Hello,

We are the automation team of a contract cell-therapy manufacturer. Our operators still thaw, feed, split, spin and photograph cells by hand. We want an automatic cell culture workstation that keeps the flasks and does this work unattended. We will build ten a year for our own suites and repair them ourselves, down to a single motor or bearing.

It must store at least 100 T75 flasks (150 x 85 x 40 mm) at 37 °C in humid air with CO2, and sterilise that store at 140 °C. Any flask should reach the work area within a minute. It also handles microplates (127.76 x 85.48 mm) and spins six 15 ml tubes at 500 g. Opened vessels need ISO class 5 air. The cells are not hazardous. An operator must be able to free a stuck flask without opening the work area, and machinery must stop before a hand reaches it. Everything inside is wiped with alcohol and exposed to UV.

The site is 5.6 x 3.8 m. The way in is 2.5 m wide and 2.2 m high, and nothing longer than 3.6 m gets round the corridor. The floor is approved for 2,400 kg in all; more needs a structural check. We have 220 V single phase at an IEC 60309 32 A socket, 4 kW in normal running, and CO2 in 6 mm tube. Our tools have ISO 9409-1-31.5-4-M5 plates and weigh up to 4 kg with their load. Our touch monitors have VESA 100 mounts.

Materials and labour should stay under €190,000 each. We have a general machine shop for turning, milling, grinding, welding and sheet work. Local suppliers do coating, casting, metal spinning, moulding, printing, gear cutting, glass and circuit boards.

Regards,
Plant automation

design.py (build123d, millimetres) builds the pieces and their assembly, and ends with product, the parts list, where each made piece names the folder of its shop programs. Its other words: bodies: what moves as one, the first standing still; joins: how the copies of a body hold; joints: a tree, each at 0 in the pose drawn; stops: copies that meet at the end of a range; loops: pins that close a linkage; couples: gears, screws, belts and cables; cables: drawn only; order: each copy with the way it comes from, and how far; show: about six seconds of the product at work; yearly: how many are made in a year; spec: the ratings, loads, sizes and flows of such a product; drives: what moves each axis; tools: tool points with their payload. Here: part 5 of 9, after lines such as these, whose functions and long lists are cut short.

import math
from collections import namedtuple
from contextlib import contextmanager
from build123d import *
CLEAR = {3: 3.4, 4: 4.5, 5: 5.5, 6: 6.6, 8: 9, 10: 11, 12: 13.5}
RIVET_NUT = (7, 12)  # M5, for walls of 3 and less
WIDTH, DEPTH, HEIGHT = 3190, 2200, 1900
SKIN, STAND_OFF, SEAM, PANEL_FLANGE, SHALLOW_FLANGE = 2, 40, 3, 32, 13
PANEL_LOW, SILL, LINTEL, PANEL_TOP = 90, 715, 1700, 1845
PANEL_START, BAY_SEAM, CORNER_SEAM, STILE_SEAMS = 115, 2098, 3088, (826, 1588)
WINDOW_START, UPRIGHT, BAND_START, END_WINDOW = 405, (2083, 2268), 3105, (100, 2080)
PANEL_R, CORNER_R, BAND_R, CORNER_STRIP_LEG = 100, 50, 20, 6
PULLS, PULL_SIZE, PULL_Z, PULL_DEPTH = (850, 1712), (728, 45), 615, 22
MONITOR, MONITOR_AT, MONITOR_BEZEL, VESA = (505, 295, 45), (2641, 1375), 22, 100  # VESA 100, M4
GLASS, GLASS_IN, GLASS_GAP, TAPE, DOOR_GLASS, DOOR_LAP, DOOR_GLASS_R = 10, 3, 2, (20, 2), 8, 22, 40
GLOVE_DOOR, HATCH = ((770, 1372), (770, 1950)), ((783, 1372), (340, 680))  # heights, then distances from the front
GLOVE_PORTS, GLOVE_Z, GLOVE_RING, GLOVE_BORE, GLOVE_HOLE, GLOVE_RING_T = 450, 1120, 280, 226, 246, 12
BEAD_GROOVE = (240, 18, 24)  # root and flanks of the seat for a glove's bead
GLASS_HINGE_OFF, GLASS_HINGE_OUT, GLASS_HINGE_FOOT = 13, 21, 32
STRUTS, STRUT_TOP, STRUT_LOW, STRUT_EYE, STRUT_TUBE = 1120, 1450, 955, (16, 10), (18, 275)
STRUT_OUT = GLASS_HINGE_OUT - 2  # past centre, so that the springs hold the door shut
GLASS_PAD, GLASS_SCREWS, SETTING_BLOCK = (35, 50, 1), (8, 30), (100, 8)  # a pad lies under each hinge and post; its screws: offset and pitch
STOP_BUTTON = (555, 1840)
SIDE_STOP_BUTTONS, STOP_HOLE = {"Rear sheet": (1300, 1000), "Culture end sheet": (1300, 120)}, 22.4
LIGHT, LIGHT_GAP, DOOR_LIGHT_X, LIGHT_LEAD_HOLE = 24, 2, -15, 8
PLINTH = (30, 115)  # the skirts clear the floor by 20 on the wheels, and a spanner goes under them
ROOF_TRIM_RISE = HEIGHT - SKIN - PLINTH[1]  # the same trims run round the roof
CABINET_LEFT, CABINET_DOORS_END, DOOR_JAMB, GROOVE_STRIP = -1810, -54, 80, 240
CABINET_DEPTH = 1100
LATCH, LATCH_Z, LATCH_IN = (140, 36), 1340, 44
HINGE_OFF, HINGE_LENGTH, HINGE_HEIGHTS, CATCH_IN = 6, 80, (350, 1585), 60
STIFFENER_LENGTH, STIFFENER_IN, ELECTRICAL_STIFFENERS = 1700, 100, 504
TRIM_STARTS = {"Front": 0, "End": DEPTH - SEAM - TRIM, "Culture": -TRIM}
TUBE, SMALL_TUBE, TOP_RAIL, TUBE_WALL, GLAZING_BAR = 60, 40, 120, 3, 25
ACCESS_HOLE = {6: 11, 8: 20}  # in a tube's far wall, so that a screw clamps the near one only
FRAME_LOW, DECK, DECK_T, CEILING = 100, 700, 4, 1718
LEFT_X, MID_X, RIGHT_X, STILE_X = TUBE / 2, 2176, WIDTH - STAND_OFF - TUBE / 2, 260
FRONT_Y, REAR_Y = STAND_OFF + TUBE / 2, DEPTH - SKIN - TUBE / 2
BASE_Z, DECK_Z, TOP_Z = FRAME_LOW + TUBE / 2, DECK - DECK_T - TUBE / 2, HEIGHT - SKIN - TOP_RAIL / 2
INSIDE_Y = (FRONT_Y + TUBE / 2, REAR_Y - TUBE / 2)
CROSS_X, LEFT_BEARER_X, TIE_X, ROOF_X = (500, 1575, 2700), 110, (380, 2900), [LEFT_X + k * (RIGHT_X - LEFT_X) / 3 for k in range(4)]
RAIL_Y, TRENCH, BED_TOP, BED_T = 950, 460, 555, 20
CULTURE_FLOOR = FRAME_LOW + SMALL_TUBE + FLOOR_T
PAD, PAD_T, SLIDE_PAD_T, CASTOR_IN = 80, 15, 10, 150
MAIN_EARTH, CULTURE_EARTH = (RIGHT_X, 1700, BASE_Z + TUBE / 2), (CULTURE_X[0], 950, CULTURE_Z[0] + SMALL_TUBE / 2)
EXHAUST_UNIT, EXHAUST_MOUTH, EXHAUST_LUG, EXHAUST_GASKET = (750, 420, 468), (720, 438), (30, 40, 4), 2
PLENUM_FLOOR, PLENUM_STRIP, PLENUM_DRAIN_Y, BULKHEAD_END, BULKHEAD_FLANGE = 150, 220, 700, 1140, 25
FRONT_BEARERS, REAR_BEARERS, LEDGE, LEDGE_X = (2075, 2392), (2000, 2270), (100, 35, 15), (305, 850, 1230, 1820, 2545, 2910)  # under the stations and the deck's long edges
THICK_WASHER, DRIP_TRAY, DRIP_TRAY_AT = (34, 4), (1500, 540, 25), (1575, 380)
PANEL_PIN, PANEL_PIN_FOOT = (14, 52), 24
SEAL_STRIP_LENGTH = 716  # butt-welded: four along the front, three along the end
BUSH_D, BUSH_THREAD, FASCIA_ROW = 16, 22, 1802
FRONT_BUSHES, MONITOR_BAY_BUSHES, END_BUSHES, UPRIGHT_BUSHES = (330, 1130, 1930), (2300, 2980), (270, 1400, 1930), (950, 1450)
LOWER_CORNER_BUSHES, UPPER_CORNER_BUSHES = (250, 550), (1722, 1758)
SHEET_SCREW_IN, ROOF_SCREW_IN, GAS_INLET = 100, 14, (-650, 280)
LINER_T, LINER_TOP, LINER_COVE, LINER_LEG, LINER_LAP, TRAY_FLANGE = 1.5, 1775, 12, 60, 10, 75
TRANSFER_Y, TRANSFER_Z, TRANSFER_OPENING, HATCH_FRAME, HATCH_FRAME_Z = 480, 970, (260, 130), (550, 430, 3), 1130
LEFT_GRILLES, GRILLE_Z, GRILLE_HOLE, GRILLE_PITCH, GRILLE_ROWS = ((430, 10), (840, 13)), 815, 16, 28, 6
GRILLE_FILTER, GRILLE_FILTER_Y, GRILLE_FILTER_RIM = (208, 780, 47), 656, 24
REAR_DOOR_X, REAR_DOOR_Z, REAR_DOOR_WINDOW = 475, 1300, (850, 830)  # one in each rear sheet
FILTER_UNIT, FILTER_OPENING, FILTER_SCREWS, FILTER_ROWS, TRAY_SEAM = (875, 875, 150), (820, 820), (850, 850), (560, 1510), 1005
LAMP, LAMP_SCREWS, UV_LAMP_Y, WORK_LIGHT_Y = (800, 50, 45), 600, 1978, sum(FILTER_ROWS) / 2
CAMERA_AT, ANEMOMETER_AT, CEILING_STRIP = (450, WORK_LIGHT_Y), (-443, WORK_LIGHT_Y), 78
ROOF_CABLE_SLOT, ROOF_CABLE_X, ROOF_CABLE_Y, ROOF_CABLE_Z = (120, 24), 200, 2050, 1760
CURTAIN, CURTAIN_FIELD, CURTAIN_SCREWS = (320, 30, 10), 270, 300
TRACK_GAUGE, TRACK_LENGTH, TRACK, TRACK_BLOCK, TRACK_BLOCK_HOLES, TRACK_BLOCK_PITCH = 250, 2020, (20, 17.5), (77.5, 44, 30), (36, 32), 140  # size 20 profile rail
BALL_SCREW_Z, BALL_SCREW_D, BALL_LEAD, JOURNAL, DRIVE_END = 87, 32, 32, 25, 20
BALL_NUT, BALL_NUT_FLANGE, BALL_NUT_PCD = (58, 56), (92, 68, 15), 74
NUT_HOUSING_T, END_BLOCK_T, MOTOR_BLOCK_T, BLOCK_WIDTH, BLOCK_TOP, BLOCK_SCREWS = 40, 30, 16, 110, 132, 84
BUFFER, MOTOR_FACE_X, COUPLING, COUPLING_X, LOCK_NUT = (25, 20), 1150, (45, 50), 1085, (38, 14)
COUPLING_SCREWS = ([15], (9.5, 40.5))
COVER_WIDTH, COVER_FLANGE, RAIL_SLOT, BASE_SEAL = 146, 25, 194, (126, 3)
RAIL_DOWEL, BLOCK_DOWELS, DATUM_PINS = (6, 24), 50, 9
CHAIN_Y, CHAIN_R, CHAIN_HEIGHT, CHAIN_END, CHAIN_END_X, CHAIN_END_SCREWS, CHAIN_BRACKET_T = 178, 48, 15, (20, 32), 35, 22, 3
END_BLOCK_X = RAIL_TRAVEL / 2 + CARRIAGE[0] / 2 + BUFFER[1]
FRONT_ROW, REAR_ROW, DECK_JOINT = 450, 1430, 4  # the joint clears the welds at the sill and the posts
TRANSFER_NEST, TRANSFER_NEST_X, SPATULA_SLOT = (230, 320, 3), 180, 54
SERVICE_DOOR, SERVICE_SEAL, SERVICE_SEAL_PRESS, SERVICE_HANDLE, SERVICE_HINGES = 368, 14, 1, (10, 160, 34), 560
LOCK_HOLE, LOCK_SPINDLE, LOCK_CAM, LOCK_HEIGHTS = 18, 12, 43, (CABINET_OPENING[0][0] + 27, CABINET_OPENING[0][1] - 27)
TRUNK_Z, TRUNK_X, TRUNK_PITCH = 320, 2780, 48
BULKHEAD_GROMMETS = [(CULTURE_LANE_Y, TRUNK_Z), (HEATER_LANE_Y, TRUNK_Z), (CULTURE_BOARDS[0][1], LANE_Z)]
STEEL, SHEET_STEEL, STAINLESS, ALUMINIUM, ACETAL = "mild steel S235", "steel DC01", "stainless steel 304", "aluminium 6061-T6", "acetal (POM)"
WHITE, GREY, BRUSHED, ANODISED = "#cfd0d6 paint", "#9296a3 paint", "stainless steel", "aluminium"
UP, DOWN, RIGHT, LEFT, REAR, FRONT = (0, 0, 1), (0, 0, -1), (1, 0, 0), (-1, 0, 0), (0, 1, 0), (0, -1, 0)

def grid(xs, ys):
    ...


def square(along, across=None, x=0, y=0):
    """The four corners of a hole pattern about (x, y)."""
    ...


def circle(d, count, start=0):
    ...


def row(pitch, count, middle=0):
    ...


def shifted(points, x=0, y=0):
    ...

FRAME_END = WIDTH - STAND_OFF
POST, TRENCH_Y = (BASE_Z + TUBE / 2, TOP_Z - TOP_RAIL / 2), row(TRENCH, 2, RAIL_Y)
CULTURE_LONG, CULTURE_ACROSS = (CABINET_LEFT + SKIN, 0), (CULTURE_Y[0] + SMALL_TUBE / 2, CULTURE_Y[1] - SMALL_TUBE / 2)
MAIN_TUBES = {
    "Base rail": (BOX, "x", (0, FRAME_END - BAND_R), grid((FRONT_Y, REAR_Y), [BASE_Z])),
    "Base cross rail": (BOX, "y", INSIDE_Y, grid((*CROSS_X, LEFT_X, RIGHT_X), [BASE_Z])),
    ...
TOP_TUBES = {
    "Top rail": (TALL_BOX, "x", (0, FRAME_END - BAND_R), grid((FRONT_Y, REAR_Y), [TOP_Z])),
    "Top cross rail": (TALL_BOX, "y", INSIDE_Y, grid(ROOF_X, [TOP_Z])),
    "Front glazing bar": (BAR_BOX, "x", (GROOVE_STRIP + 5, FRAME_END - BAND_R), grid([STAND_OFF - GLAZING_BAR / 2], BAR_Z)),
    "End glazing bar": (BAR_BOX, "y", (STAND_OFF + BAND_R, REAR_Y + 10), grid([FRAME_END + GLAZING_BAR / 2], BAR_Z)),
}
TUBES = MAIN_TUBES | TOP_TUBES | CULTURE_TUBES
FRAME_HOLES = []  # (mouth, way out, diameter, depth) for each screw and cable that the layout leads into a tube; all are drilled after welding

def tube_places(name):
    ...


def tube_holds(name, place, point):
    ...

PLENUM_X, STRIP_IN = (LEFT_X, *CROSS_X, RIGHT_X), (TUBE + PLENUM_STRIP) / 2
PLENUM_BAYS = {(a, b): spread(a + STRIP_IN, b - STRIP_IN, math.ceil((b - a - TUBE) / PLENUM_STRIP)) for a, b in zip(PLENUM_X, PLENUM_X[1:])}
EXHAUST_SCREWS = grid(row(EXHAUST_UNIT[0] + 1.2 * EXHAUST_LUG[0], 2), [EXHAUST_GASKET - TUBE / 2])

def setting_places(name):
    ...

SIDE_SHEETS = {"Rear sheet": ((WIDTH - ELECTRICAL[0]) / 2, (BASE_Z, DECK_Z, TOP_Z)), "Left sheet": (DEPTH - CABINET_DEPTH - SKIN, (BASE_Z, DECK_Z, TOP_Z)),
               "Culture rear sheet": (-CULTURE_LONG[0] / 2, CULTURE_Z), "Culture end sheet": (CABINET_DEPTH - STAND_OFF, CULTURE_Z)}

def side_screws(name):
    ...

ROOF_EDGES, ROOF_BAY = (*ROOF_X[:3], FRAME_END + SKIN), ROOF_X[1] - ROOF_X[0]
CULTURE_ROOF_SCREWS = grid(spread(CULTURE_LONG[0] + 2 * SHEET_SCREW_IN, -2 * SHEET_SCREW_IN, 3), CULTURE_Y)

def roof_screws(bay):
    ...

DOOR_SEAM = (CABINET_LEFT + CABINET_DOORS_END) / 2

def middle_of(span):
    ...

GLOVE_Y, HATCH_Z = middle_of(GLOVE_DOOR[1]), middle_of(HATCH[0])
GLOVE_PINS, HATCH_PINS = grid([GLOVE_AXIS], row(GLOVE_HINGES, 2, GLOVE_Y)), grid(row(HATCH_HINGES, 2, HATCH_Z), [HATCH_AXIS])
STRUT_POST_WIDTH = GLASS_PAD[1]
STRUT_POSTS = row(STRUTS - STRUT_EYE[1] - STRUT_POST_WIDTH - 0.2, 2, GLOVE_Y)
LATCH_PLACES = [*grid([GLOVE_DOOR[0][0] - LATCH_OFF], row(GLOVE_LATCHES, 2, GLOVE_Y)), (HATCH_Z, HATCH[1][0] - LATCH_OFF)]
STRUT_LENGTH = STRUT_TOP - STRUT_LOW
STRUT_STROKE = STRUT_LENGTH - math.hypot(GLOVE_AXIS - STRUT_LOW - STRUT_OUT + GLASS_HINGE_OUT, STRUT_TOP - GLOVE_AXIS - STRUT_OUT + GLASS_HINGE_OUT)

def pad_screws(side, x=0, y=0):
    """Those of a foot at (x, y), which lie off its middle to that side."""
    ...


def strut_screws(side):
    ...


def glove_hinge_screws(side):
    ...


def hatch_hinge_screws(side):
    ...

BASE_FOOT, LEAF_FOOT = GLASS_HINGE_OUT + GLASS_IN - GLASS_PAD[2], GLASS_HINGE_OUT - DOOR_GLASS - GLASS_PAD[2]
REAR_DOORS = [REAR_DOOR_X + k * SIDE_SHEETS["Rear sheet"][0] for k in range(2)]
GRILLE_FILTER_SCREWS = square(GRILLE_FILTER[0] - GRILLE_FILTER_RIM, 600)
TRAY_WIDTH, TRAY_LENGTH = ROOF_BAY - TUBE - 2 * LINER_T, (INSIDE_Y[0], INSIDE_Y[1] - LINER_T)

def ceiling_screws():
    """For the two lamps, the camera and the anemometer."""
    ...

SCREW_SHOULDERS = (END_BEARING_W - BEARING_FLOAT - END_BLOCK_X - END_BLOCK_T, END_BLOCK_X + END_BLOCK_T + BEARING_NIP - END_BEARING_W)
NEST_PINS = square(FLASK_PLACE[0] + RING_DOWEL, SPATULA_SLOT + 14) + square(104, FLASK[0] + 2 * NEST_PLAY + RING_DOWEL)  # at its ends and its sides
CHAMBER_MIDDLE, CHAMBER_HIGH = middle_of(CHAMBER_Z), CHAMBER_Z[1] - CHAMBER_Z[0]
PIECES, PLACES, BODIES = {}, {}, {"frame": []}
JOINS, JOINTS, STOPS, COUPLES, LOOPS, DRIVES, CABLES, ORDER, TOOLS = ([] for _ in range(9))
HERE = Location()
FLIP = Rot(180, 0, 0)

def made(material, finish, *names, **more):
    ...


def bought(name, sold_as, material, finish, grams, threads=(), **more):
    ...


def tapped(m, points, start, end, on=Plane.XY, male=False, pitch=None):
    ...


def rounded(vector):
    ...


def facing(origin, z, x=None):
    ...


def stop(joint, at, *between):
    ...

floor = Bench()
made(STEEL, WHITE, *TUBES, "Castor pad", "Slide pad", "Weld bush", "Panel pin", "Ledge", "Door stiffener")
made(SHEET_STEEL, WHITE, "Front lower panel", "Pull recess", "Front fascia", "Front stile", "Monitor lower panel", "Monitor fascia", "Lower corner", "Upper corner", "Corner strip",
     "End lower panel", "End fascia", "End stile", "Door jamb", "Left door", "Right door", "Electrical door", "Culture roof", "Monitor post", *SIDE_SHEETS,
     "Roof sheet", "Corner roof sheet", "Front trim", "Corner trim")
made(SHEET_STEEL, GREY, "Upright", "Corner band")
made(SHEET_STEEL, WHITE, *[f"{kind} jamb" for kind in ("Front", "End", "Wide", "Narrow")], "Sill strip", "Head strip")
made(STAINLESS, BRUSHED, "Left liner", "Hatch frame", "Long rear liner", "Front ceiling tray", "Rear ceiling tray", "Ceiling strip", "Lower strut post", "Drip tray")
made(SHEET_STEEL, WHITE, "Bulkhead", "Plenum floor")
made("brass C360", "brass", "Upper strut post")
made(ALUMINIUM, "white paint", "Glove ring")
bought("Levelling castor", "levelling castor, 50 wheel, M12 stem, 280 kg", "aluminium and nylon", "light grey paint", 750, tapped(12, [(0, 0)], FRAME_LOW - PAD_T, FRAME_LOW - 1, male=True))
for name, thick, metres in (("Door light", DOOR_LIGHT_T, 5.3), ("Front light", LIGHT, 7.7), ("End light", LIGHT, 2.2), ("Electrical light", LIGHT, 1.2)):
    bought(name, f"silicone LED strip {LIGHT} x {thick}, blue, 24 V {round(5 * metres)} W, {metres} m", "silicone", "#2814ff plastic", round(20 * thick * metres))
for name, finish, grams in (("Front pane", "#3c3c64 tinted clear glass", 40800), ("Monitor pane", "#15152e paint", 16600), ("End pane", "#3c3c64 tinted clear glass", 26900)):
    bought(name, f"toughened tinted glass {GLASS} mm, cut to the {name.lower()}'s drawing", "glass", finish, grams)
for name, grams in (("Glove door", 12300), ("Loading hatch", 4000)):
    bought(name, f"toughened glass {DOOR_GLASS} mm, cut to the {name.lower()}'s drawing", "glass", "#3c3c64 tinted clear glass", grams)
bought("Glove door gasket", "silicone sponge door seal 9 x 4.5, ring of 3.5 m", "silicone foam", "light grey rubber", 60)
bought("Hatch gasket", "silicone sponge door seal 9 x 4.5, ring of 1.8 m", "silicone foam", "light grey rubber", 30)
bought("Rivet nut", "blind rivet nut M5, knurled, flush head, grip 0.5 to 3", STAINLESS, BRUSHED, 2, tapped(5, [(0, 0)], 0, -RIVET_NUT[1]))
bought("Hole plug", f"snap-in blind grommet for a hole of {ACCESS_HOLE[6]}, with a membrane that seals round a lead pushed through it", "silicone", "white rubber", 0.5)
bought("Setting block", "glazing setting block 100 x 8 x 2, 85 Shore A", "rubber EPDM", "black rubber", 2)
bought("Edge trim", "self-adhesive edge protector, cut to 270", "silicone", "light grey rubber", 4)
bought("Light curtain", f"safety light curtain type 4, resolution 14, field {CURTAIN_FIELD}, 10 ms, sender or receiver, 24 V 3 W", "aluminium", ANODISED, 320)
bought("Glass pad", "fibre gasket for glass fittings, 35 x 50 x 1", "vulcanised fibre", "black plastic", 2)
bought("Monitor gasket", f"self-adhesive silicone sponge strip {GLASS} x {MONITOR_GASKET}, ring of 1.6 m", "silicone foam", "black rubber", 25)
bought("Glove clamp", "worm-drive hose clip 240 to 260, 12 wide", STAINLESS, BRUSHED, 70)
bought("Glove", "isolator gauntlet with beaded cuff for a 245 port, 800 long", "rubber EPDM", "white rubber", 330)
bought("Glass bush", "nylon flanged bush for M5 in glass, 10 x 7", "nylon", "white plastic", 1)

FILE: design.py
bought("Glass hinge base", "glass door hinge 50, stainless", STAINLESS, BRUSHED, 280, tapped(5, pad_screws(1, GLASS_HINGE_FOOT), BASE_FOOT, BASE_FOOT - 10))
bought("Glass hinge leaf", "glass door hinge 50, stainless", STAINLESS, BRUSHED, 190, tapped(5, pad_screws(-1, -GLASS_HINGE_FOOT), LEAF_FOOT, LEAF_FOOT - 10))
bought("Turn latch base", "turn latch for glass doors with friction detent", STAINLESS, BRUSHED, 45, tapped(5, [(0, 0)], GLASS_IN, GLASS_IN - 9))
bought("Turn latch lever", "turn latch for glass doors with friction detent", STAINLESS, BRUSHED, 60)

GAS_SPRING = f"damped gas traction spring with eyes 8/18, length {STRUT_LENGTH} extended, 400 N"  # two balance the door within 2 N m, and hold it open
bought("Gas spring tube", GAS_SPRING, "steel", "black paint", 170)
bought("Gas spring rod", GAS_SPRING, "steel", "chrome", 105)
bought("Shoulder screw", "shoulder screw ISO 7379 8 x 10, M6", STAINLESS, BRUSHED, 11, tapped(6, [(0, 0)], 0, -11, male=True))
bought("Door switch", "coded magnetic safety switch, 2 NC, 24 V, self-adhesive", "ABS", "dark grey plastic", 40)
bought("Door magnet", "coded actuator for a safety switch, self-adhesive", "ABS", "dark grey plastic", 20)
bought("Monitor", "touch monitor 21.5 inch, 24 V 25 W, VESA 100", "aluminium", "#4a4a72 paint", 4200, tapped(4, square(VESA), MONITOR[2], MONITOR[2] - 10))
bought("Monitor screen", "touch monitor 21.5 inch, 24 V 25 W, VESA 100", "LCD panel", "#7d80c4 plastic", 600)
STOP_UNIT = "mushroom stop switch for a 22 hole, 30 head, twist release, 2 NC"
bought("Stop button", STOP_UNIT, "PA6", "#8a4a48 plastic", 55, tapped(22, [(0, 0)], 0, 14, male=True, pitch=1))
bought("Button nut", "panel nut M22 x 1", "PA6", "black plastic", 4, tapped(22, [(0, 0)], 0, 6, pitch=1))
bought("Flush latch", "flush folding door pull 140 x 36, snap-in", "PA6", "#77777f plastic", 90)
LOCK_UNIT = f"weld-on quarter-turn cabinet lock with detent, for a double-bit key, grip {STAND_OFF}, cam {LOCK_CAM}"
bought("Cam lock", LOCK_UNIT, STAINLESS, BRUSHED, 82)
bought("Lock spindle", LOCK_UNIT, STAINLESS, BRUSHED, 69)
bought("Door catch", "magnetic door catch, 80 N", "PA6", "black plastic", 35)
bought("Hinge frame leaf", "weld-on stop hinge 80, 90 degrees", STAINLESS, BRUSHED, 140)
bought("Hinge door leaf", "weld-on stop hinge 80, 90 degrees", STAINLESS, BRUSHED, 45)
bought("Vent filter", "louvred cabinet vent with filter mat 160 x 160, snap-in", "ABS", "#b4b4c0 plastic", 140)
bought("Filter unit", "fan filter unit 875 x 875, H14, 0.45 m/s, 230 V 120 W", "aluminium", ANODISED, 26000, tapped(5, square(*FILTER_SCREWS), 0, 12))
bought("Exhaust unit", "exhaust fan filter unit, H14 V-bank, 3300 m3/h, with outlet gasket, spring-return shut-off damper and pressure control, 230 V 450 W", "aluminium", ANODISED, 29000)
bought("Grille filter", "H14 panel filter 780 x 208 x 47 with gasket and non-return flap", "aluminium", ANODISED, 1900)
bought("Diffuser", "laminar flow screen 875 x 875 on its frame", "aluminium", "white paint", 1700)
bought("UV lamp", "UV-C lamp with ballast, 230 V 150 W", "aluminium", ANODISED, 1100, tapped(4, grid(row(LAMP_SCREWS, 2), [0]), 0, -10))
bought("Work light", "sealed LED light bar 800, 24 V 15 W", "aluminium", "white plastic", 500, tapped(4, grid(row(LAMP_SCREWS, 2), [0]), 0, -10))
bought("Camera", "sealed network camera with C-mount lens, PoE 3 W", "aluminium", "black paint", 180, tapped(4, grid([0], row(40, 2)), 0, -10))
bought("Anemometer", "air flow sensor 0 to 1 m/s, 24 V", STAINLESS, BRUSHED, 220, tapped(4, grid([0], row(40, 2)), 0, -10))
FRONT_FACE, END_FACE = facing((0, 0, 0), REAR, UP), facing((WIDTH, 0, 0), LEFT, UP)
CARCASS, BULKHEAD_FACE = Pos(0, 0, STAND_OFF - SKIN), facing((0, 0, 0), RIGHT, REAR)
for side, grams in (("Front", 290), ("End", 180)):
    bought(f"{side} glazing tape", f"structural glazing tape {TAPE[0]} x {TAPE[1]}, laid all round the {side.lower()} glazing", "acrylic foam", "black rubber", grams)


def drill_frame(b, points, z, d, depth=4, way=UP):
    FRAME_HOLES.extend((b.point(x, y, z), b.way(way), d, depth) for x, y in points)


def tube_at(point):
    return next(f"{name}-{k + 1}" for name in TUBES for k, place in enumerate(tube_places(name)) if tube_holds(name, place, point))


def rivet_nuts(b, points, z=0, sheet=None):
    """Set flush at z, in the sheet named or else in the frame."""
    b.step([b.copy("Rivet nut", Pos(x, y, z), crimp=sheet or tube_at(b.point(x, y, z - 1))) for x, y in points], UP, 40)
    if not sheet:
        drill_frame(b, points, z, RIVET_NUT[0])


def drill_near_wall(b, points, m, size=TUBE):
    """For screws that lie inside a tube, which stands on z = 0."""
    drill_frame(b, points, 0, CLEAR[m], way=DOWN)
    drill_frame(b, points, size, ACCESS_HOLE[m])


def screw_from_tube(b, points, m, path=None):
    drill_near_wall(b, points, m)
    b.screws(m, 20, points, TUBE_WALL, travel=TUBE + 30, path=path)


def fit_earth_boss(b, spot, carrier):
    b.put("Weld bush", Pos(*spot), travel=50, weld=carrier)
    b.screws(6, 10, [spot[:2]], spot[2] + STAND_OFF - SKIN)


def weld_frame(b, tubes, standing=()):
    """From the floor up, each tube is welded all round to those that it butts against; gives all that then stand."""
    placed, waiting = list(standing), []
    for name, ((w, h, _), _, (start, end), _) in tubes.items():
        for place in tube_places(name):
            waiting.append((name, place, [sorted(pair) for pair in zip(place.from_local_coords((-w / 2, -h / 2, 0)), place.from_local_coords((w / 2, h / 2, end - start)))]))
    waiting.sort(key=lambda tube: round(tube[2][2][0]))

    def butts(spans):
        laps = [(other, sorted(min(p[1], q[1]) - max(p[0], q[0]) for p, q in zip(spans, theirs))) for other, theirs in placed]
        return [other for other, lap in laps if lap[0] > -0.01 and lap[1] > 15]

    while waiting:
        name, place, spans = waiting.pop(next(k for k, tube in enumerate(waiting) if not placed or butts(tube[2])))
        placed.append((b.put(name, place.location, travel=300, weld=butts(spans)), spans))
    return placed


def fit_castors(b, pads):
    """pads: {copy that they are welded under: places}."""
    for carrier, spots in pads.items():
        b.several("Castor pad", spots, FRAME_LOW - PAD_T, DOWN, weld=carrier)
    return [spot for spots in pads.values() for spot in spots]


def screw_sheet(b, piece, points, thickness=SKIN):
    rivet_nuts(b, points)
    if piece in SIDE_STOP_BUTTONS:
        with b.group(f"{piece.lower()} {len(PLACES.get(piece, [])) + 1}") as g:
            g.put(piece)
            fit_stop_button(g.at(Pos(*SIDE_STOP_BUTTONS[piece], SKIN) * FLIP), (0, 0))
    else:
        b.put(piece, travel=70)
    b.screws(5, 12, points, thickness)


def seal_window_frames(b):
    """Jambs and strips are welded tight between the glazing bars and the frame, and shut the chamber off from the cladding."""
    front, end = b.at(FRONT_FACE), b.at(END_FACE)
    for face, start, sills, head in ((front, GROOVE_STRIP, ["Long deck rail-1"] * 3 + ["Short deck rail-1"], "Top rail-1"), (end, DEPTH - SEAM - 3 * SEAL_STRIP_LENGTH, ["Side rail-2"] * 3, "Top cross rail-4")):
        for k, sill in enumerate(sills):
            for piece, rail in (("Sill strip", sill), ("Head strip", head)):
                face.put(piece, CARCASS * Pos(0, start + k * SEAL_STRIP_LENGTH), DOWN, weld=rail)
    turned_over = Pos(SILL + LINTEL, 0) * Rot(0, 0, 180)
    for face, piece, place, post in ((front, "Front", HERE, "Stile post-1"), (front, "Wide", Pos(0, UPRIGHT[0]), "Plain post-4"), (front, "Wide", Pos(0, UPRIGHT[1]) * turned_over, "Plain post-4"),
                                     (front, "Narrow", Pos(0, BAND_START), "Corner post-1"), (end, "Narrow", Pos(0, END_WINDOW[0] - SKIN) * turned_over, "Corner post-1"), (end, "End", HERE, "End post-1")):
        face.put(f"{piece} jamb", Pos(0, 0, STAND_OFF - GLAZING_BAR) * place, DOWN, weld=post)
    for k, x in enumerate(setting_places("Front")):  # they carry the front pane while the panel under it is off
        b.put("Ledge", Pos(x, GLASS_IN + LEDGE[1] / 2, SILL - LEDGE[2]), FRONT, weld=f"Sill strip-{k + 1}")


def rear_door_face(b, x):
    return b.at(facing((x, INSIDE_Y[1] + STAND_OFF, REAR_DOOR_Z - CHAMBER_MIDDLE), FRONT, UP))


def close_plenum(b):
    """The air leaves the chamber through the deck, into a shut room that also traps the UV light."""
    drains = {}
    for rails, xs in PLENUM_BAYS.items():
        for layer in (0, 1):
            for x in xs[layer::2]:
                place = Pos(x, 0, PLENUM_FLOOR - layer * LINER_T)
                edges = [tube_at((rail, RAIL_Y, BASE_Z)) for rail in rails if abs(rail - x) == STRIP_IN] + [strip for strip, at in drains.items() if abs(at.position.X - x) < PLENUM_STRIP]
                drains[b.put("Plenum floor", place, DOWN, weld=["Base rail-1", "Base rail-2", *edges])] = place * Pos(0, PLENUM_DRAIN_Y, LINER_T)
    b.at(BULKHEAD_FACE).put("Bulkhead", way=DOWN, weld=["Plain post-1", "Base cross rail-4", "Side rail-1"])
    return drains


def fit_exhaust(b):
    """Two units draw 1.8 m3/s through H14 filters, and keep the plenum 10 Pa under the room, so that its seams leak inward. Their dampers shut when they stop."""
    for x in REAR_DOORS:
        seat = b.at(Pos(x, DEPTH - SKIN - EXHAUST_GASKET, POST[0]))
        rivet_nuts(seat, EXHAUST_SCREWS)
        unit = seat.put("Exhaust unit", way=REAR, travel=EXHAUST_UNIT[1] + 50)
        seat.screws(5, 12, EXHAUST_SCREWS, EXHAUST_LUG[2])
        socket(unit, seat, (EXHAUST_UNIT[0] / 2 + 15, 80 - EXHAUST_UNIT[1], EXHAUST_UNIT[2] - 120), DOWN)


def fit_grille_filter(b):
    """The little air that leaves by the left wall purges the shuttle's room."""
    wall = b.at(facing((TUBE, GRILLE_FILTER_Y, GRILLE_Z), LEFT, UP))
    rivet_nuts(wall, GRILLE_FILTER_SCREWS, sheet="Left liner-1")
    wall.put("Grille filter")
    wall.screws(5, 20, GRILLE_FILTER_SCREWS, 10, travel=100)


def fit_main_frame(b):
    """All that is welded to it; it is then coated, with the stainless sheets masked."""
    standing, wall = weld_frame(b, MAIN_TUBES), b.at(facing((TUBE, 0, 0), RIGHT, UP))
    drains = close_plenum(b)
    liner = wall.put("Left liner", way=[[0, 0, 25], [HEIGHT - DECK, 0, 0]], weld=["Side rail-1", "Side rail-3"])
    hatch = wall.put("Hatch frame", Pos(0, -TRANSFER_Y, LINER_T), weld=liner)
    nest = b.put("Transfer nest", Pos(TUBE + LINER_T + HATCH_FRAME[2], TRANSFER_Y, TRANSFER_Z) * FLIP, RIGHT, weld=hatch)
    b.several("Dowel 4x10", shifted(NEST_PINS, TRANSFER_NEST_X, TRANSFER_Y), TRANSFER_Z - TRANSFER_NEST[2], press=nest)
    b.at(WALL_GATE_SEAT).put("Slide pad", Pos(0, 0, -SLIDE_PAD_T), weld="Side rail-3")
    b.put("Long rear liner", facing((0, INSIDE_Y[1], 0), FRONT, RIGHT), travel=HEIGHT - DECK, weld=["Top rail-2", "Plain post-3", "End post-1"])
    weld_frame(b, TOP_TUBES, standing)
    for x in REAR_DOORS:
        rear_door_face(b, x).put("Door frame", CARCASS, DOWN, weld="Long rear liner-1")
    for k, y in enumerate((INSIDE_Y[0] + LEDGE[1] / 2, INSIDE_Y[1] - LEDGE[1] / 2)):
        for x in LEDGE_X:
            b.put("Ledge", Pos(x, y, DECK - DECK_T - LEDGE[2]), DOWN, weld=tube_at((x, (FRONT_Y, REAR_Y)[k], DECK_Z)))
    castors = fit_castors(b, {f"Base cross rail-{k + 1}": grid([x], (CASTOR_IN, RAIL_Y, DEPTH - CASTOR_IN)) for k, x in enumerate(CROSS_X)})
    front, end = b.at(FRONT_FACE * CARCASS), b.at(END_FACE * CARCASS)
    for rise, rail, end_rail in ((0, "Base rail-1", "Base cross rail-5"), (ROOF_TRIM_RISE, "Top rail-1", "Top cross rail-4")):
        front.put("Front trim", Pos(rise, 0), DOWN, weld=rail)
        front.put("Corner trim", Pos(rise, FRAME_END - BAND_R), DOWN, TRIM_STARTS["End"], weld=[rail, end_rail])
        end.put("Front trim", Pos(rise, TRIM_STARTS["End"]), DOWN, weld=end_rail)
    for k, carriers in enumerate(("Plain post-1", ["Door jamb-1", "Base rail-1", "Top rail-1"], ["Door jamb-2", "Stile post-1"])):  # butt-welded, three jambs back the groove beside the doors
        front.put("Door jamb", Pos(0, k * DOOR_JAMB), DOWN, weld=carriers)
    seal_window_frames(b)
    b.at(FRONT_FACE).put("Monitor post", Pos(0, MONITOR_AT[0], GLASS_IN + MONITOR[2]), weld=["Short deck rail-1", "Top rail-1"])
    for x in ROOF_X[:3]:
        bay = b.at(Pos(x + ROOF_BAY / 2, 0, CEILING))
        walls = [liner] * (x == LEFT_X)
        half = bay.put("Front ceiling tray", way=[[0, 0, -150], *[[100, 0, 0]] * len(walls), [0, 100, 0], THROUGH_END[1]], weld=["Top rail-1", *walls])
        bay.put("Rear ceiling tray", travel=300, weld=[half, "Long rear liner-1", *walls])
    trays = [[f"{half} ceiling tray-{bay}" for half in ("Front", "Rear")] for bay in (1, 2, 3)]
    for x, left, right in zip(ROOF_X[1:], trays, trays[1:]):  # welded tight along both edges, the strips make one ceiling of the trays, under the cross rails and the cable slots
        b.put("Ceiling strip", Pos(x, 0, CEILING - LINER_T), [[0, 0, -150], [-200, 0, 0], [0, -DEPTH, 0]], weld=left + right)
    b.put("Ceiling strip", facing((RIGHT_X - TUBE / 2, 0, CEILING + CEILING_STRIP / 2), LEFT, UP), travel=300, weld=[*trays[2], "Top cross rail-4"])  # the last stands on edge, over the unused slot
    fit_earth_boss(b, MAIN_EARTH, "Base cross rail-5")
    b.several("Levelling castor", castors, way=DOWN)
    for strip, place in drains.items():
        b.put("Hole plug", place, travel=30, snap=strip)
    b.at(BULKHEAD_FACE * FLIP).several("Grommet", [(y, -z) for y, z in BULKHEAD_GROMMETS], snap="Bulkhead-1")
    for k, x in enumerate(row(DRIP_TRAY[0] + 2, 2, DRIP_TRAY_AT[0])):
        b.put("Drip tray", Pos(x, DRIP_TRAY_AT[1], POST[0]), [[0, 0, 5], [WIDTH / 2, 0, 0]] if k else [[0, 0, 5], [200, 0, 0], [0, -DEPTH / 2, 0]], rests=[f"Base cross rail-{k + 1}", f"Base cross rail-{k + 2}"])


def fit_glove_guard(b):
    """A light curtain covers both ports. The arm's safe zone ends 300 short of it, which gives 0.15 s by ISO 13855 for a stop that takes 0.10."""
    for y, way in zip(INSIDE_Y, (REAR, FRONT)):
        post = b.at(facing((RIGHT_X, y, GLOVE_Z), way, UP))
        rivet_nuts(post, circle(CURTAIN_SCREWS, 2))
        socket(post.put("Light curtain"), post, (-CURTAIN[0] / 2, 0, CURTAIN[2] / 2), LEFT)
        post.screws(5, 20, circle(CURTAIN_SCREWS, 2), CURTAIN[2])


def fit_ceiling(b):
    for bay, x in enumerate(ROOF_X[:3]):
        tray, screws = b.at(Pos(x + ROOF_BAY / 2, 0, CEILING)), ceiling_screws()
        fittings = [("UV lamp", (0, UV_LAMP_Y), screws[0]), ("Work light", (0, WORK_LIGHT_Y), screws[1]), ("Anemometer", ANEMOMETER_AT, screws[3]) if bay == 1 else ("Camera", CAMERA_AT, screws[2])]
        side, z = TRAY_WIDTH / 2 - LINER_T, ROOF_CABLE_Z - CEILING
        slots = [((side, ROOF_CABLE_Y, z), LEFT, REAR), ((-side, ROOF_CABLE_Y, z), RIGHT, REAR), ((ROOF_CABLE_X, INSIDE_Y[1] - 2 * LINER_T, z), FRONT, RIGHT)]
        for slot in (slots[:1], slots, slots[1:])[bay]:
            tray.at(facing(*slot)).put("Edge trim", travel=40, glue=f"Rear ceiling tray-{bay + 1}")
        for y in FILTER_ROWS:
            tray.put("Filter unit", Pos(0, y, LINER_T), travel=300)
            tray.put("Diffuser", Pos(0, y, -8), [[0, 0, -100], [0, 20, 0], THROUGH_END[1]])
            tray.screws(5, 16, square(*FILTER_SCREWS, y=y), -8, DOWN, path=[[0, 0, -100], [0, 20, 0], THROUGH_END[1]])
        for piece, spot, points in fittings:
            tray.put(piece, Pos(*spot), DOWN, 80)
            tray.screws(4, 10, points, LINER_T)


def weld_corner_strip(b, panel, height, along, run):
    """Closes the edge behind a rounded corner; run is the way along the face that the panel lies from it."""
    rise = 1 if height == PANEL_LOW else -1
    start = facing((height, along + run * PANEL_R, SKIN if rise * run > 0 else PANEL_FLANGE), (rise, 0, 0), (0, 0, rise * run))
    b.put("Corner strip", start, weld=panel)


def way_to_bush(tube, height, along):
    """A panel's screw is brought under the base, under the deck from the left, or through the end window; else straight."""
    inward, y = Vector(tube.way(UP)) * (TUBE + 30), tube.point(height, along, TUBE + 30)[1]
    if height == BASE_Z:
        return [rounded(inward), [0, 0, PLINTH[0] / 2 - height], rounded(inward * -3)]
    if height < DECK:
        return [rounded(inward), [0, 0, TRUNK_Z - height], [0, REAR_ROW - y, 0], [-WIDTH - 300, 0, 0]]
    if height < POST[1] and along not in (STILE_X, REAR_Y):
        return [rounded(inward), [0, 100, 0], [0, 0, STILE_SEAMS[1] - height], THROUGH_END[1]]


def hang_panel(face, piece, bushes, place=HERE, corner=None):
    """Bushes are welded to the panel's back, and screwed to the frame from inside."""
    with face.group(piece.lower(), DOWN) as g:
        panel = g.put(piece, place)
        g.several("Weld bush", bushes, SKIN, weld=panel)
        if corner:
            weld_corner_strip(g, panel, corner, PANEL_START, 1)
    tube = face.at(Pos(0, 0, STAND_OFF))
    for height, along in bushes:
        screw_from_tube(tube, [(height, along)], 6, way_to_bush(tube, height, along))
        if DECK < height < POST[1] and along != REAR_Y:  # these open into the chamber
            tube.put("Hole plug", Pos(height, along, TUBE), travel=30, snap=tube_at(tube.point(height, along, 1)))


def fit_service_panel(front):
    """The way to the drip trays. 75 N a hand draws it off its one magnet, and after 43 it hangs on the necks of its pins; it comes away only when it is then lifted by 3."""
    pins, body = grid([BASE_Z], FRONT_BUSHES[::2]) + grid([DECK_Z], (FRONT_BUSHES[0], middle_of(PULLS))), "service panel"
    catch = fit_catch(front, FRONT_BUSHES[1], height=DECK_Z)
    front.put("Door switch", facing((DECK_Z - TUBE / 2, PULLS[1], STAND_OFF + 12), LEFT, UP), LEFT, 50, glue="Long deck rail-1")
    drill_frame(front, pins, STAND_OFF, PANEL_PIN[0], way=DOWN)  # the pins are tacked to the panel while they stand in these holes
    with front.at(body=body).group(body, DOWN) as g:
        panel = g.put("Front lower panel")
        g.several("Panel pin", pins, SKIN, weld=panel)
        weld_corner_strip(g, panel, PANEL_LOW, PANEL_START, 1)
        recesses = [g.put("Pull recess", Pos(PULL_Z, y, SKIN + PULL_DEPTH) * FLIP, weld=panel) for y in PULLS]
        g.put("Door magnet", Pos(DECK_Z - TUBE / 2 - 7, PULLS[1], SKIN + PULL_DEPTH), glue=recesses[1])
    front.joint(body, "slide", body, DOWN, (0, 100), (*pins[0], STAND_OFF), loose=True)
    stop(body, 0, panel, catch)


def fit_stop_button(face, spot):
    face.put("Stop button", Pos(*spot), DOWN)
    face.put("Button nut", Pos(*spot, SKIN), travel=60)


def fit_cladding(b):
    front, end, turn = b.at(FRONT_FACE), b.at(END_FACE), Pos(0, WIDTH - CORNER_R)
    fit_service_panel(front)
    hang_panel(front, "Front fascia", grid([FASCIA_ROW], FRONT_BUSHES), corner=PANEL_TOP)
    hang_panel(front, "Front stile", grid(UPRIGHT_BUSHES, [STILE_X]))
    hang_panel(front, "Monitor lower panel", grid((BASE_Z, DECK_Z), MONITOR_BAY_BUSHES))
    hang_panel(front, "Monitor fascia", grid([FASCIA_ROW], MONITOR_BAY_BUSHES))
    lay_tape(front, "Front")
    hang_panel(front, "Upright", grid(UPRIGHT_BUSHES, [MID_X]))
    for piece, heights in (("Lower corner", LOWER_CORNER_BUSHES), ("Corner band", UPRIGHT_BUSHES), ("Upper corner", UPPER_CORNER_BUSHES)):
        hang_panel(front, piece, grid(heights, [RIGHT_X]), turn)
    hang_panel(end, "End lower panel", grid((BASE_Z, DECK_Z), END_BUSHES))
    hang_panel(end, "End fascia", grid([FASCIA_ROW], END_BUSHES))
    hang_panel(end, "End stile", grid(UPRIGHT_BUSHES, [REAR_Y]))
    fit_stop_button(end, STOP_BUTTON)


def lay_tape(face, side):
    face.put(f"{side} glazing tape", Pos(0, 0, GLASS_IN + GLASS), DOWN, glue=[f"{side} glazing bar-{k}" for k in (1, 2)])


def set_blocks(face, name, sills):
    """The tape holds a pane in and seals it; its weight stands on two blocks."""
    for y, sill in zip(setting_places(name), sills):
        face.put("Setting block", Pos(SILL, y, SHALLOW_FLANGE - SETTING_BLOCK[1]), DOWN, glue=sill)


def screw_through_glass(b, points, inner_face, length):
    b.several("Glass bush", points, inner_face)
    b.screws(5, length, points, inner_face + 2)


def fit_glass_doors(end, fixed):
    inner = GLASS_IN + GLASS
    doors = (("glove door", "Glove door", "Glove door gasket", GLOVE_PINS, glove_hinge_screws, 0, FRONT, GLOVE_DOOR, ("latch 1", "latch 2")),
             ("loading hatch", "Loading hatch", "Hatch gasket", HATCH_PINS, hatch_hinge_screws, 90, RIGHT, HATCH, ("latch 3",)))
    for body, piece, gasket, pins, screws, turn, axis, ((low, _), along), latches in doors:
        door = end.at(body=body)
        seal, glass = end.put(gasket, way=DOWN, glue=fixed), door.put(piece, way=DOWN)
        for spot in pins:
            for bench, side, face in ((end, 0, GLASS_IN), (door, 180, -DOOR_GLASS)):
                bench.put("Glass pad", Pos(*spot, face - GLASS_PAD[2]) * Rot(0, 0, turn + side) * Pos(GLASS_HINGE_FOOT, 0), DOWN)
            base, leaf = end.unit({"Glass hinge base": None, "Glass hinge leaf": body}, Pos(*spot, -GLASS_HINGE_OUT) * Rot(0, 0, turn), DOWN)
        screw_through_glass(end, screws(1), inner, 20)
        screw_through_glass(door, screws(-1), 0, 20)
        door.put("Door magnet", Pos(low + DOOR_LAP, middle_of(along)), glue=glass)
        end.put("Door switch", Pos(low, middle_of(along), inner), glue=fixed)
        end.joint(body, "hinge", body, axis, (0, 90 if turn == 0 else 150), (*pins[0], -GLASS_HINGE_OUT), after={latch: 90 for latch in latches})
        stop(body, 0, glass, seal)
    for k, spot in enumerate(LATCH_PLACES):
        latch = f"latch {k + 1}"
        parts = end.unit({"Turn latch base": None, "Turn latch lever": latch}, Pos(*spot) * Rot(0, 0, 90 * (k == 2)), DOWN)
        end.joint(latch, "hinge", latch, at=(*spot, -DOOR_GLASS), holds_by=parts)
    screw_through_glass(end, LATCH_PLACES, inner, 20)
    door = end.at(body="glove door")
    for y in row(GLOVE_PORTS, 2, GLOVE_Y):
        port = door.put("Glove ring", Pos(GLOVE_Z, y, -DOOR_GLASS), DOWN, glue="Glove door-1")
        glove = door.put("Glove", Pos(GLOVE_Z, y, -DOOR_GLASS), snap=port)
        door.put("Glove clamp", Pos(GLOVE_Z, y, BEAD_GROOVE[1] - 3 - DOOR_GLASS), clamp=glove)
    for bench, piece, height, side, faces in ((end, "Upper strut post", STRUT_TOP, 1, (GLASS_IN, inner)), (door, "Lower strut post", STRUT_LOW, -1, (-DOOR_GLASS, 0))):
        for y in STRUT_POSTS:
            bench.put("Glass pad", Pos(height, y, faces[0] - GLASS_PAD[2]) * Rot(0, 0, 90 - 90 * side), DOWN)
        bench.several(piece, grid([height], STRUT_POSTS), way=DOWN)
        screw_through_glass(bench, strut_screws(side), faces[1], 20)
    for k, (y, post, outward) in enumerate(zip(row(STRUTS, 2, GLOVE_Y), STRUT_POSTS, (-1, 1))):
        tube, rod, top, low = f"strut {k + 1}", f"strut rod {k + 1}", (STRUT_TOP, y, -STRUT_OUT), (STRUT_LOW, y, -STRUT_OUT)
        parts = end.step([end.copy("Gas spring tube", Pos(*top), tube), end.copy("Gas spring rod", Pos(*low), rod)], DOWN, 100)
        for bench, height in ((end, STRUT_TOP), (door, STRUT_LOW)):
            bench.put("Shoulder screw", facing((height, post + outward * STRUT_POST_WIDTH / 2, -STRUT_OUT), (0, outward, 0)), (0, outward, 0), 25)
        end.joint(tube, "hinge", tube, FRONT, at=top)
        end.at(body=tube).joint(rod, "slide", rod, RIGHT, (0, round(STRUT_STROKE, 2)), low)
        LOOPS.append({"between": [rod, "glove door"], "at": end.point(*low), "axis": end.way(FRONT)})
    stop("glove door", 90, *parts)


def fit_glazing(b):
    front, end = b.at(FRONT_FACE), b.at(END_FACE)
    screen = front.at(Pos(*MONITOR_AT[::-1], GLASS_IN))
    monitor, _ = screen.step([screen.copy("Monitor"), screen.copy("Monitor screen", Pos(0, 0, 1))], DOWN, 100)
    screen.put("Monitor gasket", way=DOWN, glue=monitor)
    screen.screws(4, 10, square(VESA), MONITOR[2] + SKIN, travel=100)
    set_blocks(end, "End", ["End lower panel-1"] * 2)
    lay_tape(end, "End")
    with end.group("end pane", DOWN) as g:
        fit_glass_doors(g, g.put("End pane", Pos(0, 0, GLASS_IN), glue="End glazing tape-1"))
    for name, sills in (("Monitor", ["Monitor lower panel-1"] * 2), ("Front", [f"Ledge-{2 * len(LEDGE_X) + k}" for k in (1, 2)])):
        set_blocks(front, name, sills)
        front.put(f"{name} pane", Pos(0, 0, GLASS_IN), DOWN, glue="Front glazing tape-1")


def hang_door(face, piece, body, edge, run, jamb, place=HERE, heights=HINGE_HEIGHTS, fittings=None, **more):
    """edge: where its hinged side lies along the face; run: the way that it lies from there."""
    axis = edge - run * HINGE_OFF
    with face.at(body=body).group(body, DOWN) as g:
        door = g.put(piece, place)
        if fittings:
            fittings(g, door)
        for height in heights:
            fixed, leaf = g.unit({"Hinge frame leaf": face.body, "Hinge door leaf": body}, facing((height, axis, PANEL_FLANGE), (run, 0, 0), (0, run, 0)), (0, -run, 0))
            JOINS.extend([[leaf, door, "weld"], [fixed, jamb, "weld"]])  # each leaf is welded on before coating, and the pin goes in here
    face.joint(body, "hinge", body, (-run, 0, 0), (0, 90), (heights[0], axis, PANEL_FLANGE), **more)
    stop(body, 90, leaf, fixed)
    return door


def fit_door_furniture(face, door, body, latch, catch):
    face.put("Flush latch", Pos(*latch), DOWN, body=body, snap=door)
    stop(body, 0, door, catch)


def fit_catch(face, along, sheet=None, height=PLINTH[1] + 10):
    spot = (height, along)
    rivet_nuts(face.at(Pos(*spot, STAND_OFF) * FLIP), [(0, 0)], sheet=sheet)
    catch = face.put("Door catch", Pos(*spot), DOWN)
    face.screws(5, 12, [spot], STAND_OFF - 6, DOWN)
    return catch


def stiffen(b, door, *along):
    return [b.put("Door stiffener", facing(((PANEL_LOW + PANEL_TOP - STIFFENER_LENGTH) / 2, y, SKIN + GLAZING_BAR / 2), RIGHT, REAR), weld=door) for y in along]


def stiffen_culture_door(b, door, edge=CABINET_LEFT, run=1):
    free = DOOR_SEAM - run * STIFFENER_IN
    b.put("Door magnet", Pos(CULTURE_FLOOR + 22, free, SKIN + GLAZING_BAR) * Rot(0, 0, 90), glue=stiffen(b, door, edge + run * STIFFENER_IN, free)[1])


def round_right_door(b, door):
    for height in (PANEL_LOW, PANEL_TOP):
        weld_corner_strip(b, door, height, CABINET_DOORS_END, -1)
    stiffen_culture_door(b, door, CABINET_DOORS_END, -1)


def fit_culture_doors(b):
    front = b.at(FRONT_FACE)
    for piece, edge, run, jamb, fittings in (("Left door", CABINET_LEFT, 1, "Door jamb-4", stiffen_culture_door), ("Right door", CABINET_DOORS_END, -1, "Door jamb-5", round_right_door)):
        catch = fit_catch(front, DOOR_SEAM - run * CATCH_IN)
        b.put("Door switch", Pos(DOOR_SEAM - run * STIFFENER_IN, STAND_OFF + 13, CULTURE_FLOOR) * Rot(0, 0, 90), FRONT, glue="Culture floor-1")
        door = hang_door(front, piece, piece.lower(), edge, run, jamb, fittings=fittings)
        fit_door_furniture(front, door, piece.lower(), (LATCH_Z, DOOR_SEAM - run * LATCH_IN), catch)


def fit_rear_doors(b):
    """Through them the deck is wiped and the stations are serviced."""
    for k, x in enumerate(REAR_DOORS):
        face, body, frame = rear_door_face(b, x), f"rear door {k + 1}", f"Door frame-{k + 1}"
        face.put("Door switch", Pos(CHAMBER_MIDDLE, SERVICE_DOOR + 16, STAND_OFF - SKIN - 13) * Rot(0, 0, 90), DOWN, glue=frame)
        door = hang_door(face, "Service door", body, -SERVICE_DOOR, 1, frame, heights=row(SERVICE_HINGES, 2, CHAMBER_MIDDLE), fittings=line_service_door)
        face.put("Door magnet", facing((CHAMBER_MIDDLE, SERVICE_DOOR, 16), REAR, UP), REAR, 20, body, glue=door)
        stop(body, 0, f"Door seal-{len(PLACES['Door seal'])}", frame)


def close_up(b):
    for k in range(2):
        screw_sheet(b.at(facing((k * SIDE_SHEETS["Rear sheet"][0], DEPTH - SKIN, 0), REAR, UP)), "Rear sheet", side_screws("Rear sheet"))
        screw_sheet(b.at(facing(((k - 2) * SIDE_SHEETS["Culture rear sheet"][0], CABINET_DEPTH - SKIN, 0), REAR, UP)), "Culture rear sheet", side_screws("Culture rear sheet"))
    screw_sheet(b.at(facing((0, CABINET_DEPTH, 0), LEFT, UP)), "Left sheet", side_screws("Left sheet"))
    screw_sheet(b.at(facing((CULTURE_LONG[0], STAND_OFF, 0), LEFT, UP)), "Culture end sheet", side_screws("Culture end sheet"))
    roof, front = b.at(Pos(0, 0, HEIGHT - SKIN)), b.at(FRONT_FACE * CARCASS)
    for bay in range(2):
        screw_sheet(roof.at(Pos(bay * ROOF_BAY, 0)), "Roof sheet", roof_screws(0))
    screw_sheet(roof, "Corner roof sheet", roof_screws(2))
    screw_sheet(roof, "Culture roof", CULTURE_ROOF_SCREWS)
    roof.put("Grommet", Pos(*GAS_INLET, SKIN), snap="Culture roof-1")
    front.put("Door light", way=DOWN, glue=["Front trim-6", "Door jamb-5", "Front trim-5"])
    front.put("Front light", way=DOWN, glue=["Front trim-3", "Door jamb-2", "Front trim-1"])
    for height, strip in ((PANEL_LOW - LIGHT_GAP - LIGHT, "Front trim-2"), (PANEL_TOP + LIGHT_GAP, "Front trim-4")):
        front.put("End light", Pos(height, FRAME_END - BAND_R, -LIGHT), REAR, glue=strip)


# ---------------------------------------------------------------- rail: pieces and order

made(STEEL, "light grey paint", "Rail bed")
made(STEEL, "blackened steel", "Bearing cap")
made(ALUMINIUM, ANODISED, "Carriage", "Riser", "Arm plate", "Nut housing", "End block", "Motor block")
made(STAINLESS, BRUSHED, "Rail cover", "Chain trough", "Chain bracket")
TRACK_UNIT = f"profile rail and carriages 20, standard, chrome plated against rust, {TRACK_LENGTH} long, 17.8 kN"
BALL_SCREW = f"ball screw and nut {BALL_SCREW_D} x {BALL_LEAD}, chrome plated against rust, 23.7 kN, ends machined to order"
SERVO_UNIT = "AC servo motor 80, 230 V 750 W, 2.4 N m, absolute encoder, 24 V brake, IP65"
bought("Track rail", TRACK_UNIT, "bearing steel", "ground steel", 4460)
bought("Track block", TRACK_UNIT, "bearing steel", "ground steel", 300, tapped(5, square(*TRACK_BLOCK_HOLES), TRACK_BLOCK[2], TRACK_BLOCK[2] - 6.5))
bought("Ball screw", BALL_SCREW, "bearing steel", "bright steel", 12400, tapped(BALL_SCREW_D, [(0, 0)], *SCREW_SHOULDERS, male=True, pitch=BALL_LEAD)
       + tapped(JOURNAL, [(0, 0)], END_BLOCK_X + END_BLOCK_T - 2, END_BLOCK_X + END_BLOCK_T + LOCK_NUT[1] + 2, male=True, pitch=1.5))
bought("Ball nut", BALL_SCREW, "bearing steel", "grey steel", 1214, tapped(BALL_SCREW_D, [(0, 0)], -BALL_NUT[1], BALL_NUT_FLANGE[2], pitch=BALL_LEAD))
bought("End bearing outer", "double row angular contact ball bearing 3205", "bearing steel", "bright steel", 120)
bought("End bearing inner", "double row angular contact ball bearing 3205", "bearing steel", "bright steel", 60)

PIECES["Base seal"] = {"bought": "ORING {}x{}".format(*BASE_SEAL)}
PIECES["Nut M8"] = {"bought": "ISO4032 M8"}
bought("Lock nut", "precision lock nut M25 x 1.5", "steel", "blackened steel", 65, tapped(JOURNAL, [(0, 0)], 0, LOCK_NUT[1], pitch=1.5))
bought("Coupling", "disc coupling with clamping hubs 19 / 20, 12 N m", "aluminium", ANODISED, 160, tapped(5, grid(*COUPLING_SCREWS), -0.75, -13, Plane.XZ))
bought("Rail servo", SERVO_UNIT, "aluminium and steel", "black paint", 3350)
bought("Rail servo shaft", SERVO_UNIT, "steel", "bright steel", 145)
bought("Buffer", "rubber buffer mount 25 x 20 M6, stud and tapped hole", "rubber NR", "black rubber", 28, tapped(6, [(0, 0)], 0, -10, male=True) + tapped(6, [(0, 0)], BUFFER[1], BUFFER[1] - 8))
bought("Limit sensor", "inductive limit switch, block, 24 V, NC", "PBT", "black plastic", 35)
bought("Slot lip", "self-adhesive spill lip 13 x 8, cut to 2560", "silicone", "light grey rubber", 135)
bought("Chain end", f"end link with strain relief of an energy chain {CHAIN_HEIGHT} x {CHAIN_END[1]}, radius {CHAIN_R}, 1100 long", "PA6", "black plastic", 10)
PIECES["Dowel 6x24"] = {"bought": "ISO2338 {}x{}".format(*RAIL_DOWEL)}
THROUGH_END = [[0, 0, 60], [WIDTH + 300, 0, 0]]  # in through the right end, before it is glazed


def across_rail(x, way=RIGHT):
    return facing((x, 0, BALL_SCREW_Z), way, (0, way[0], 0))
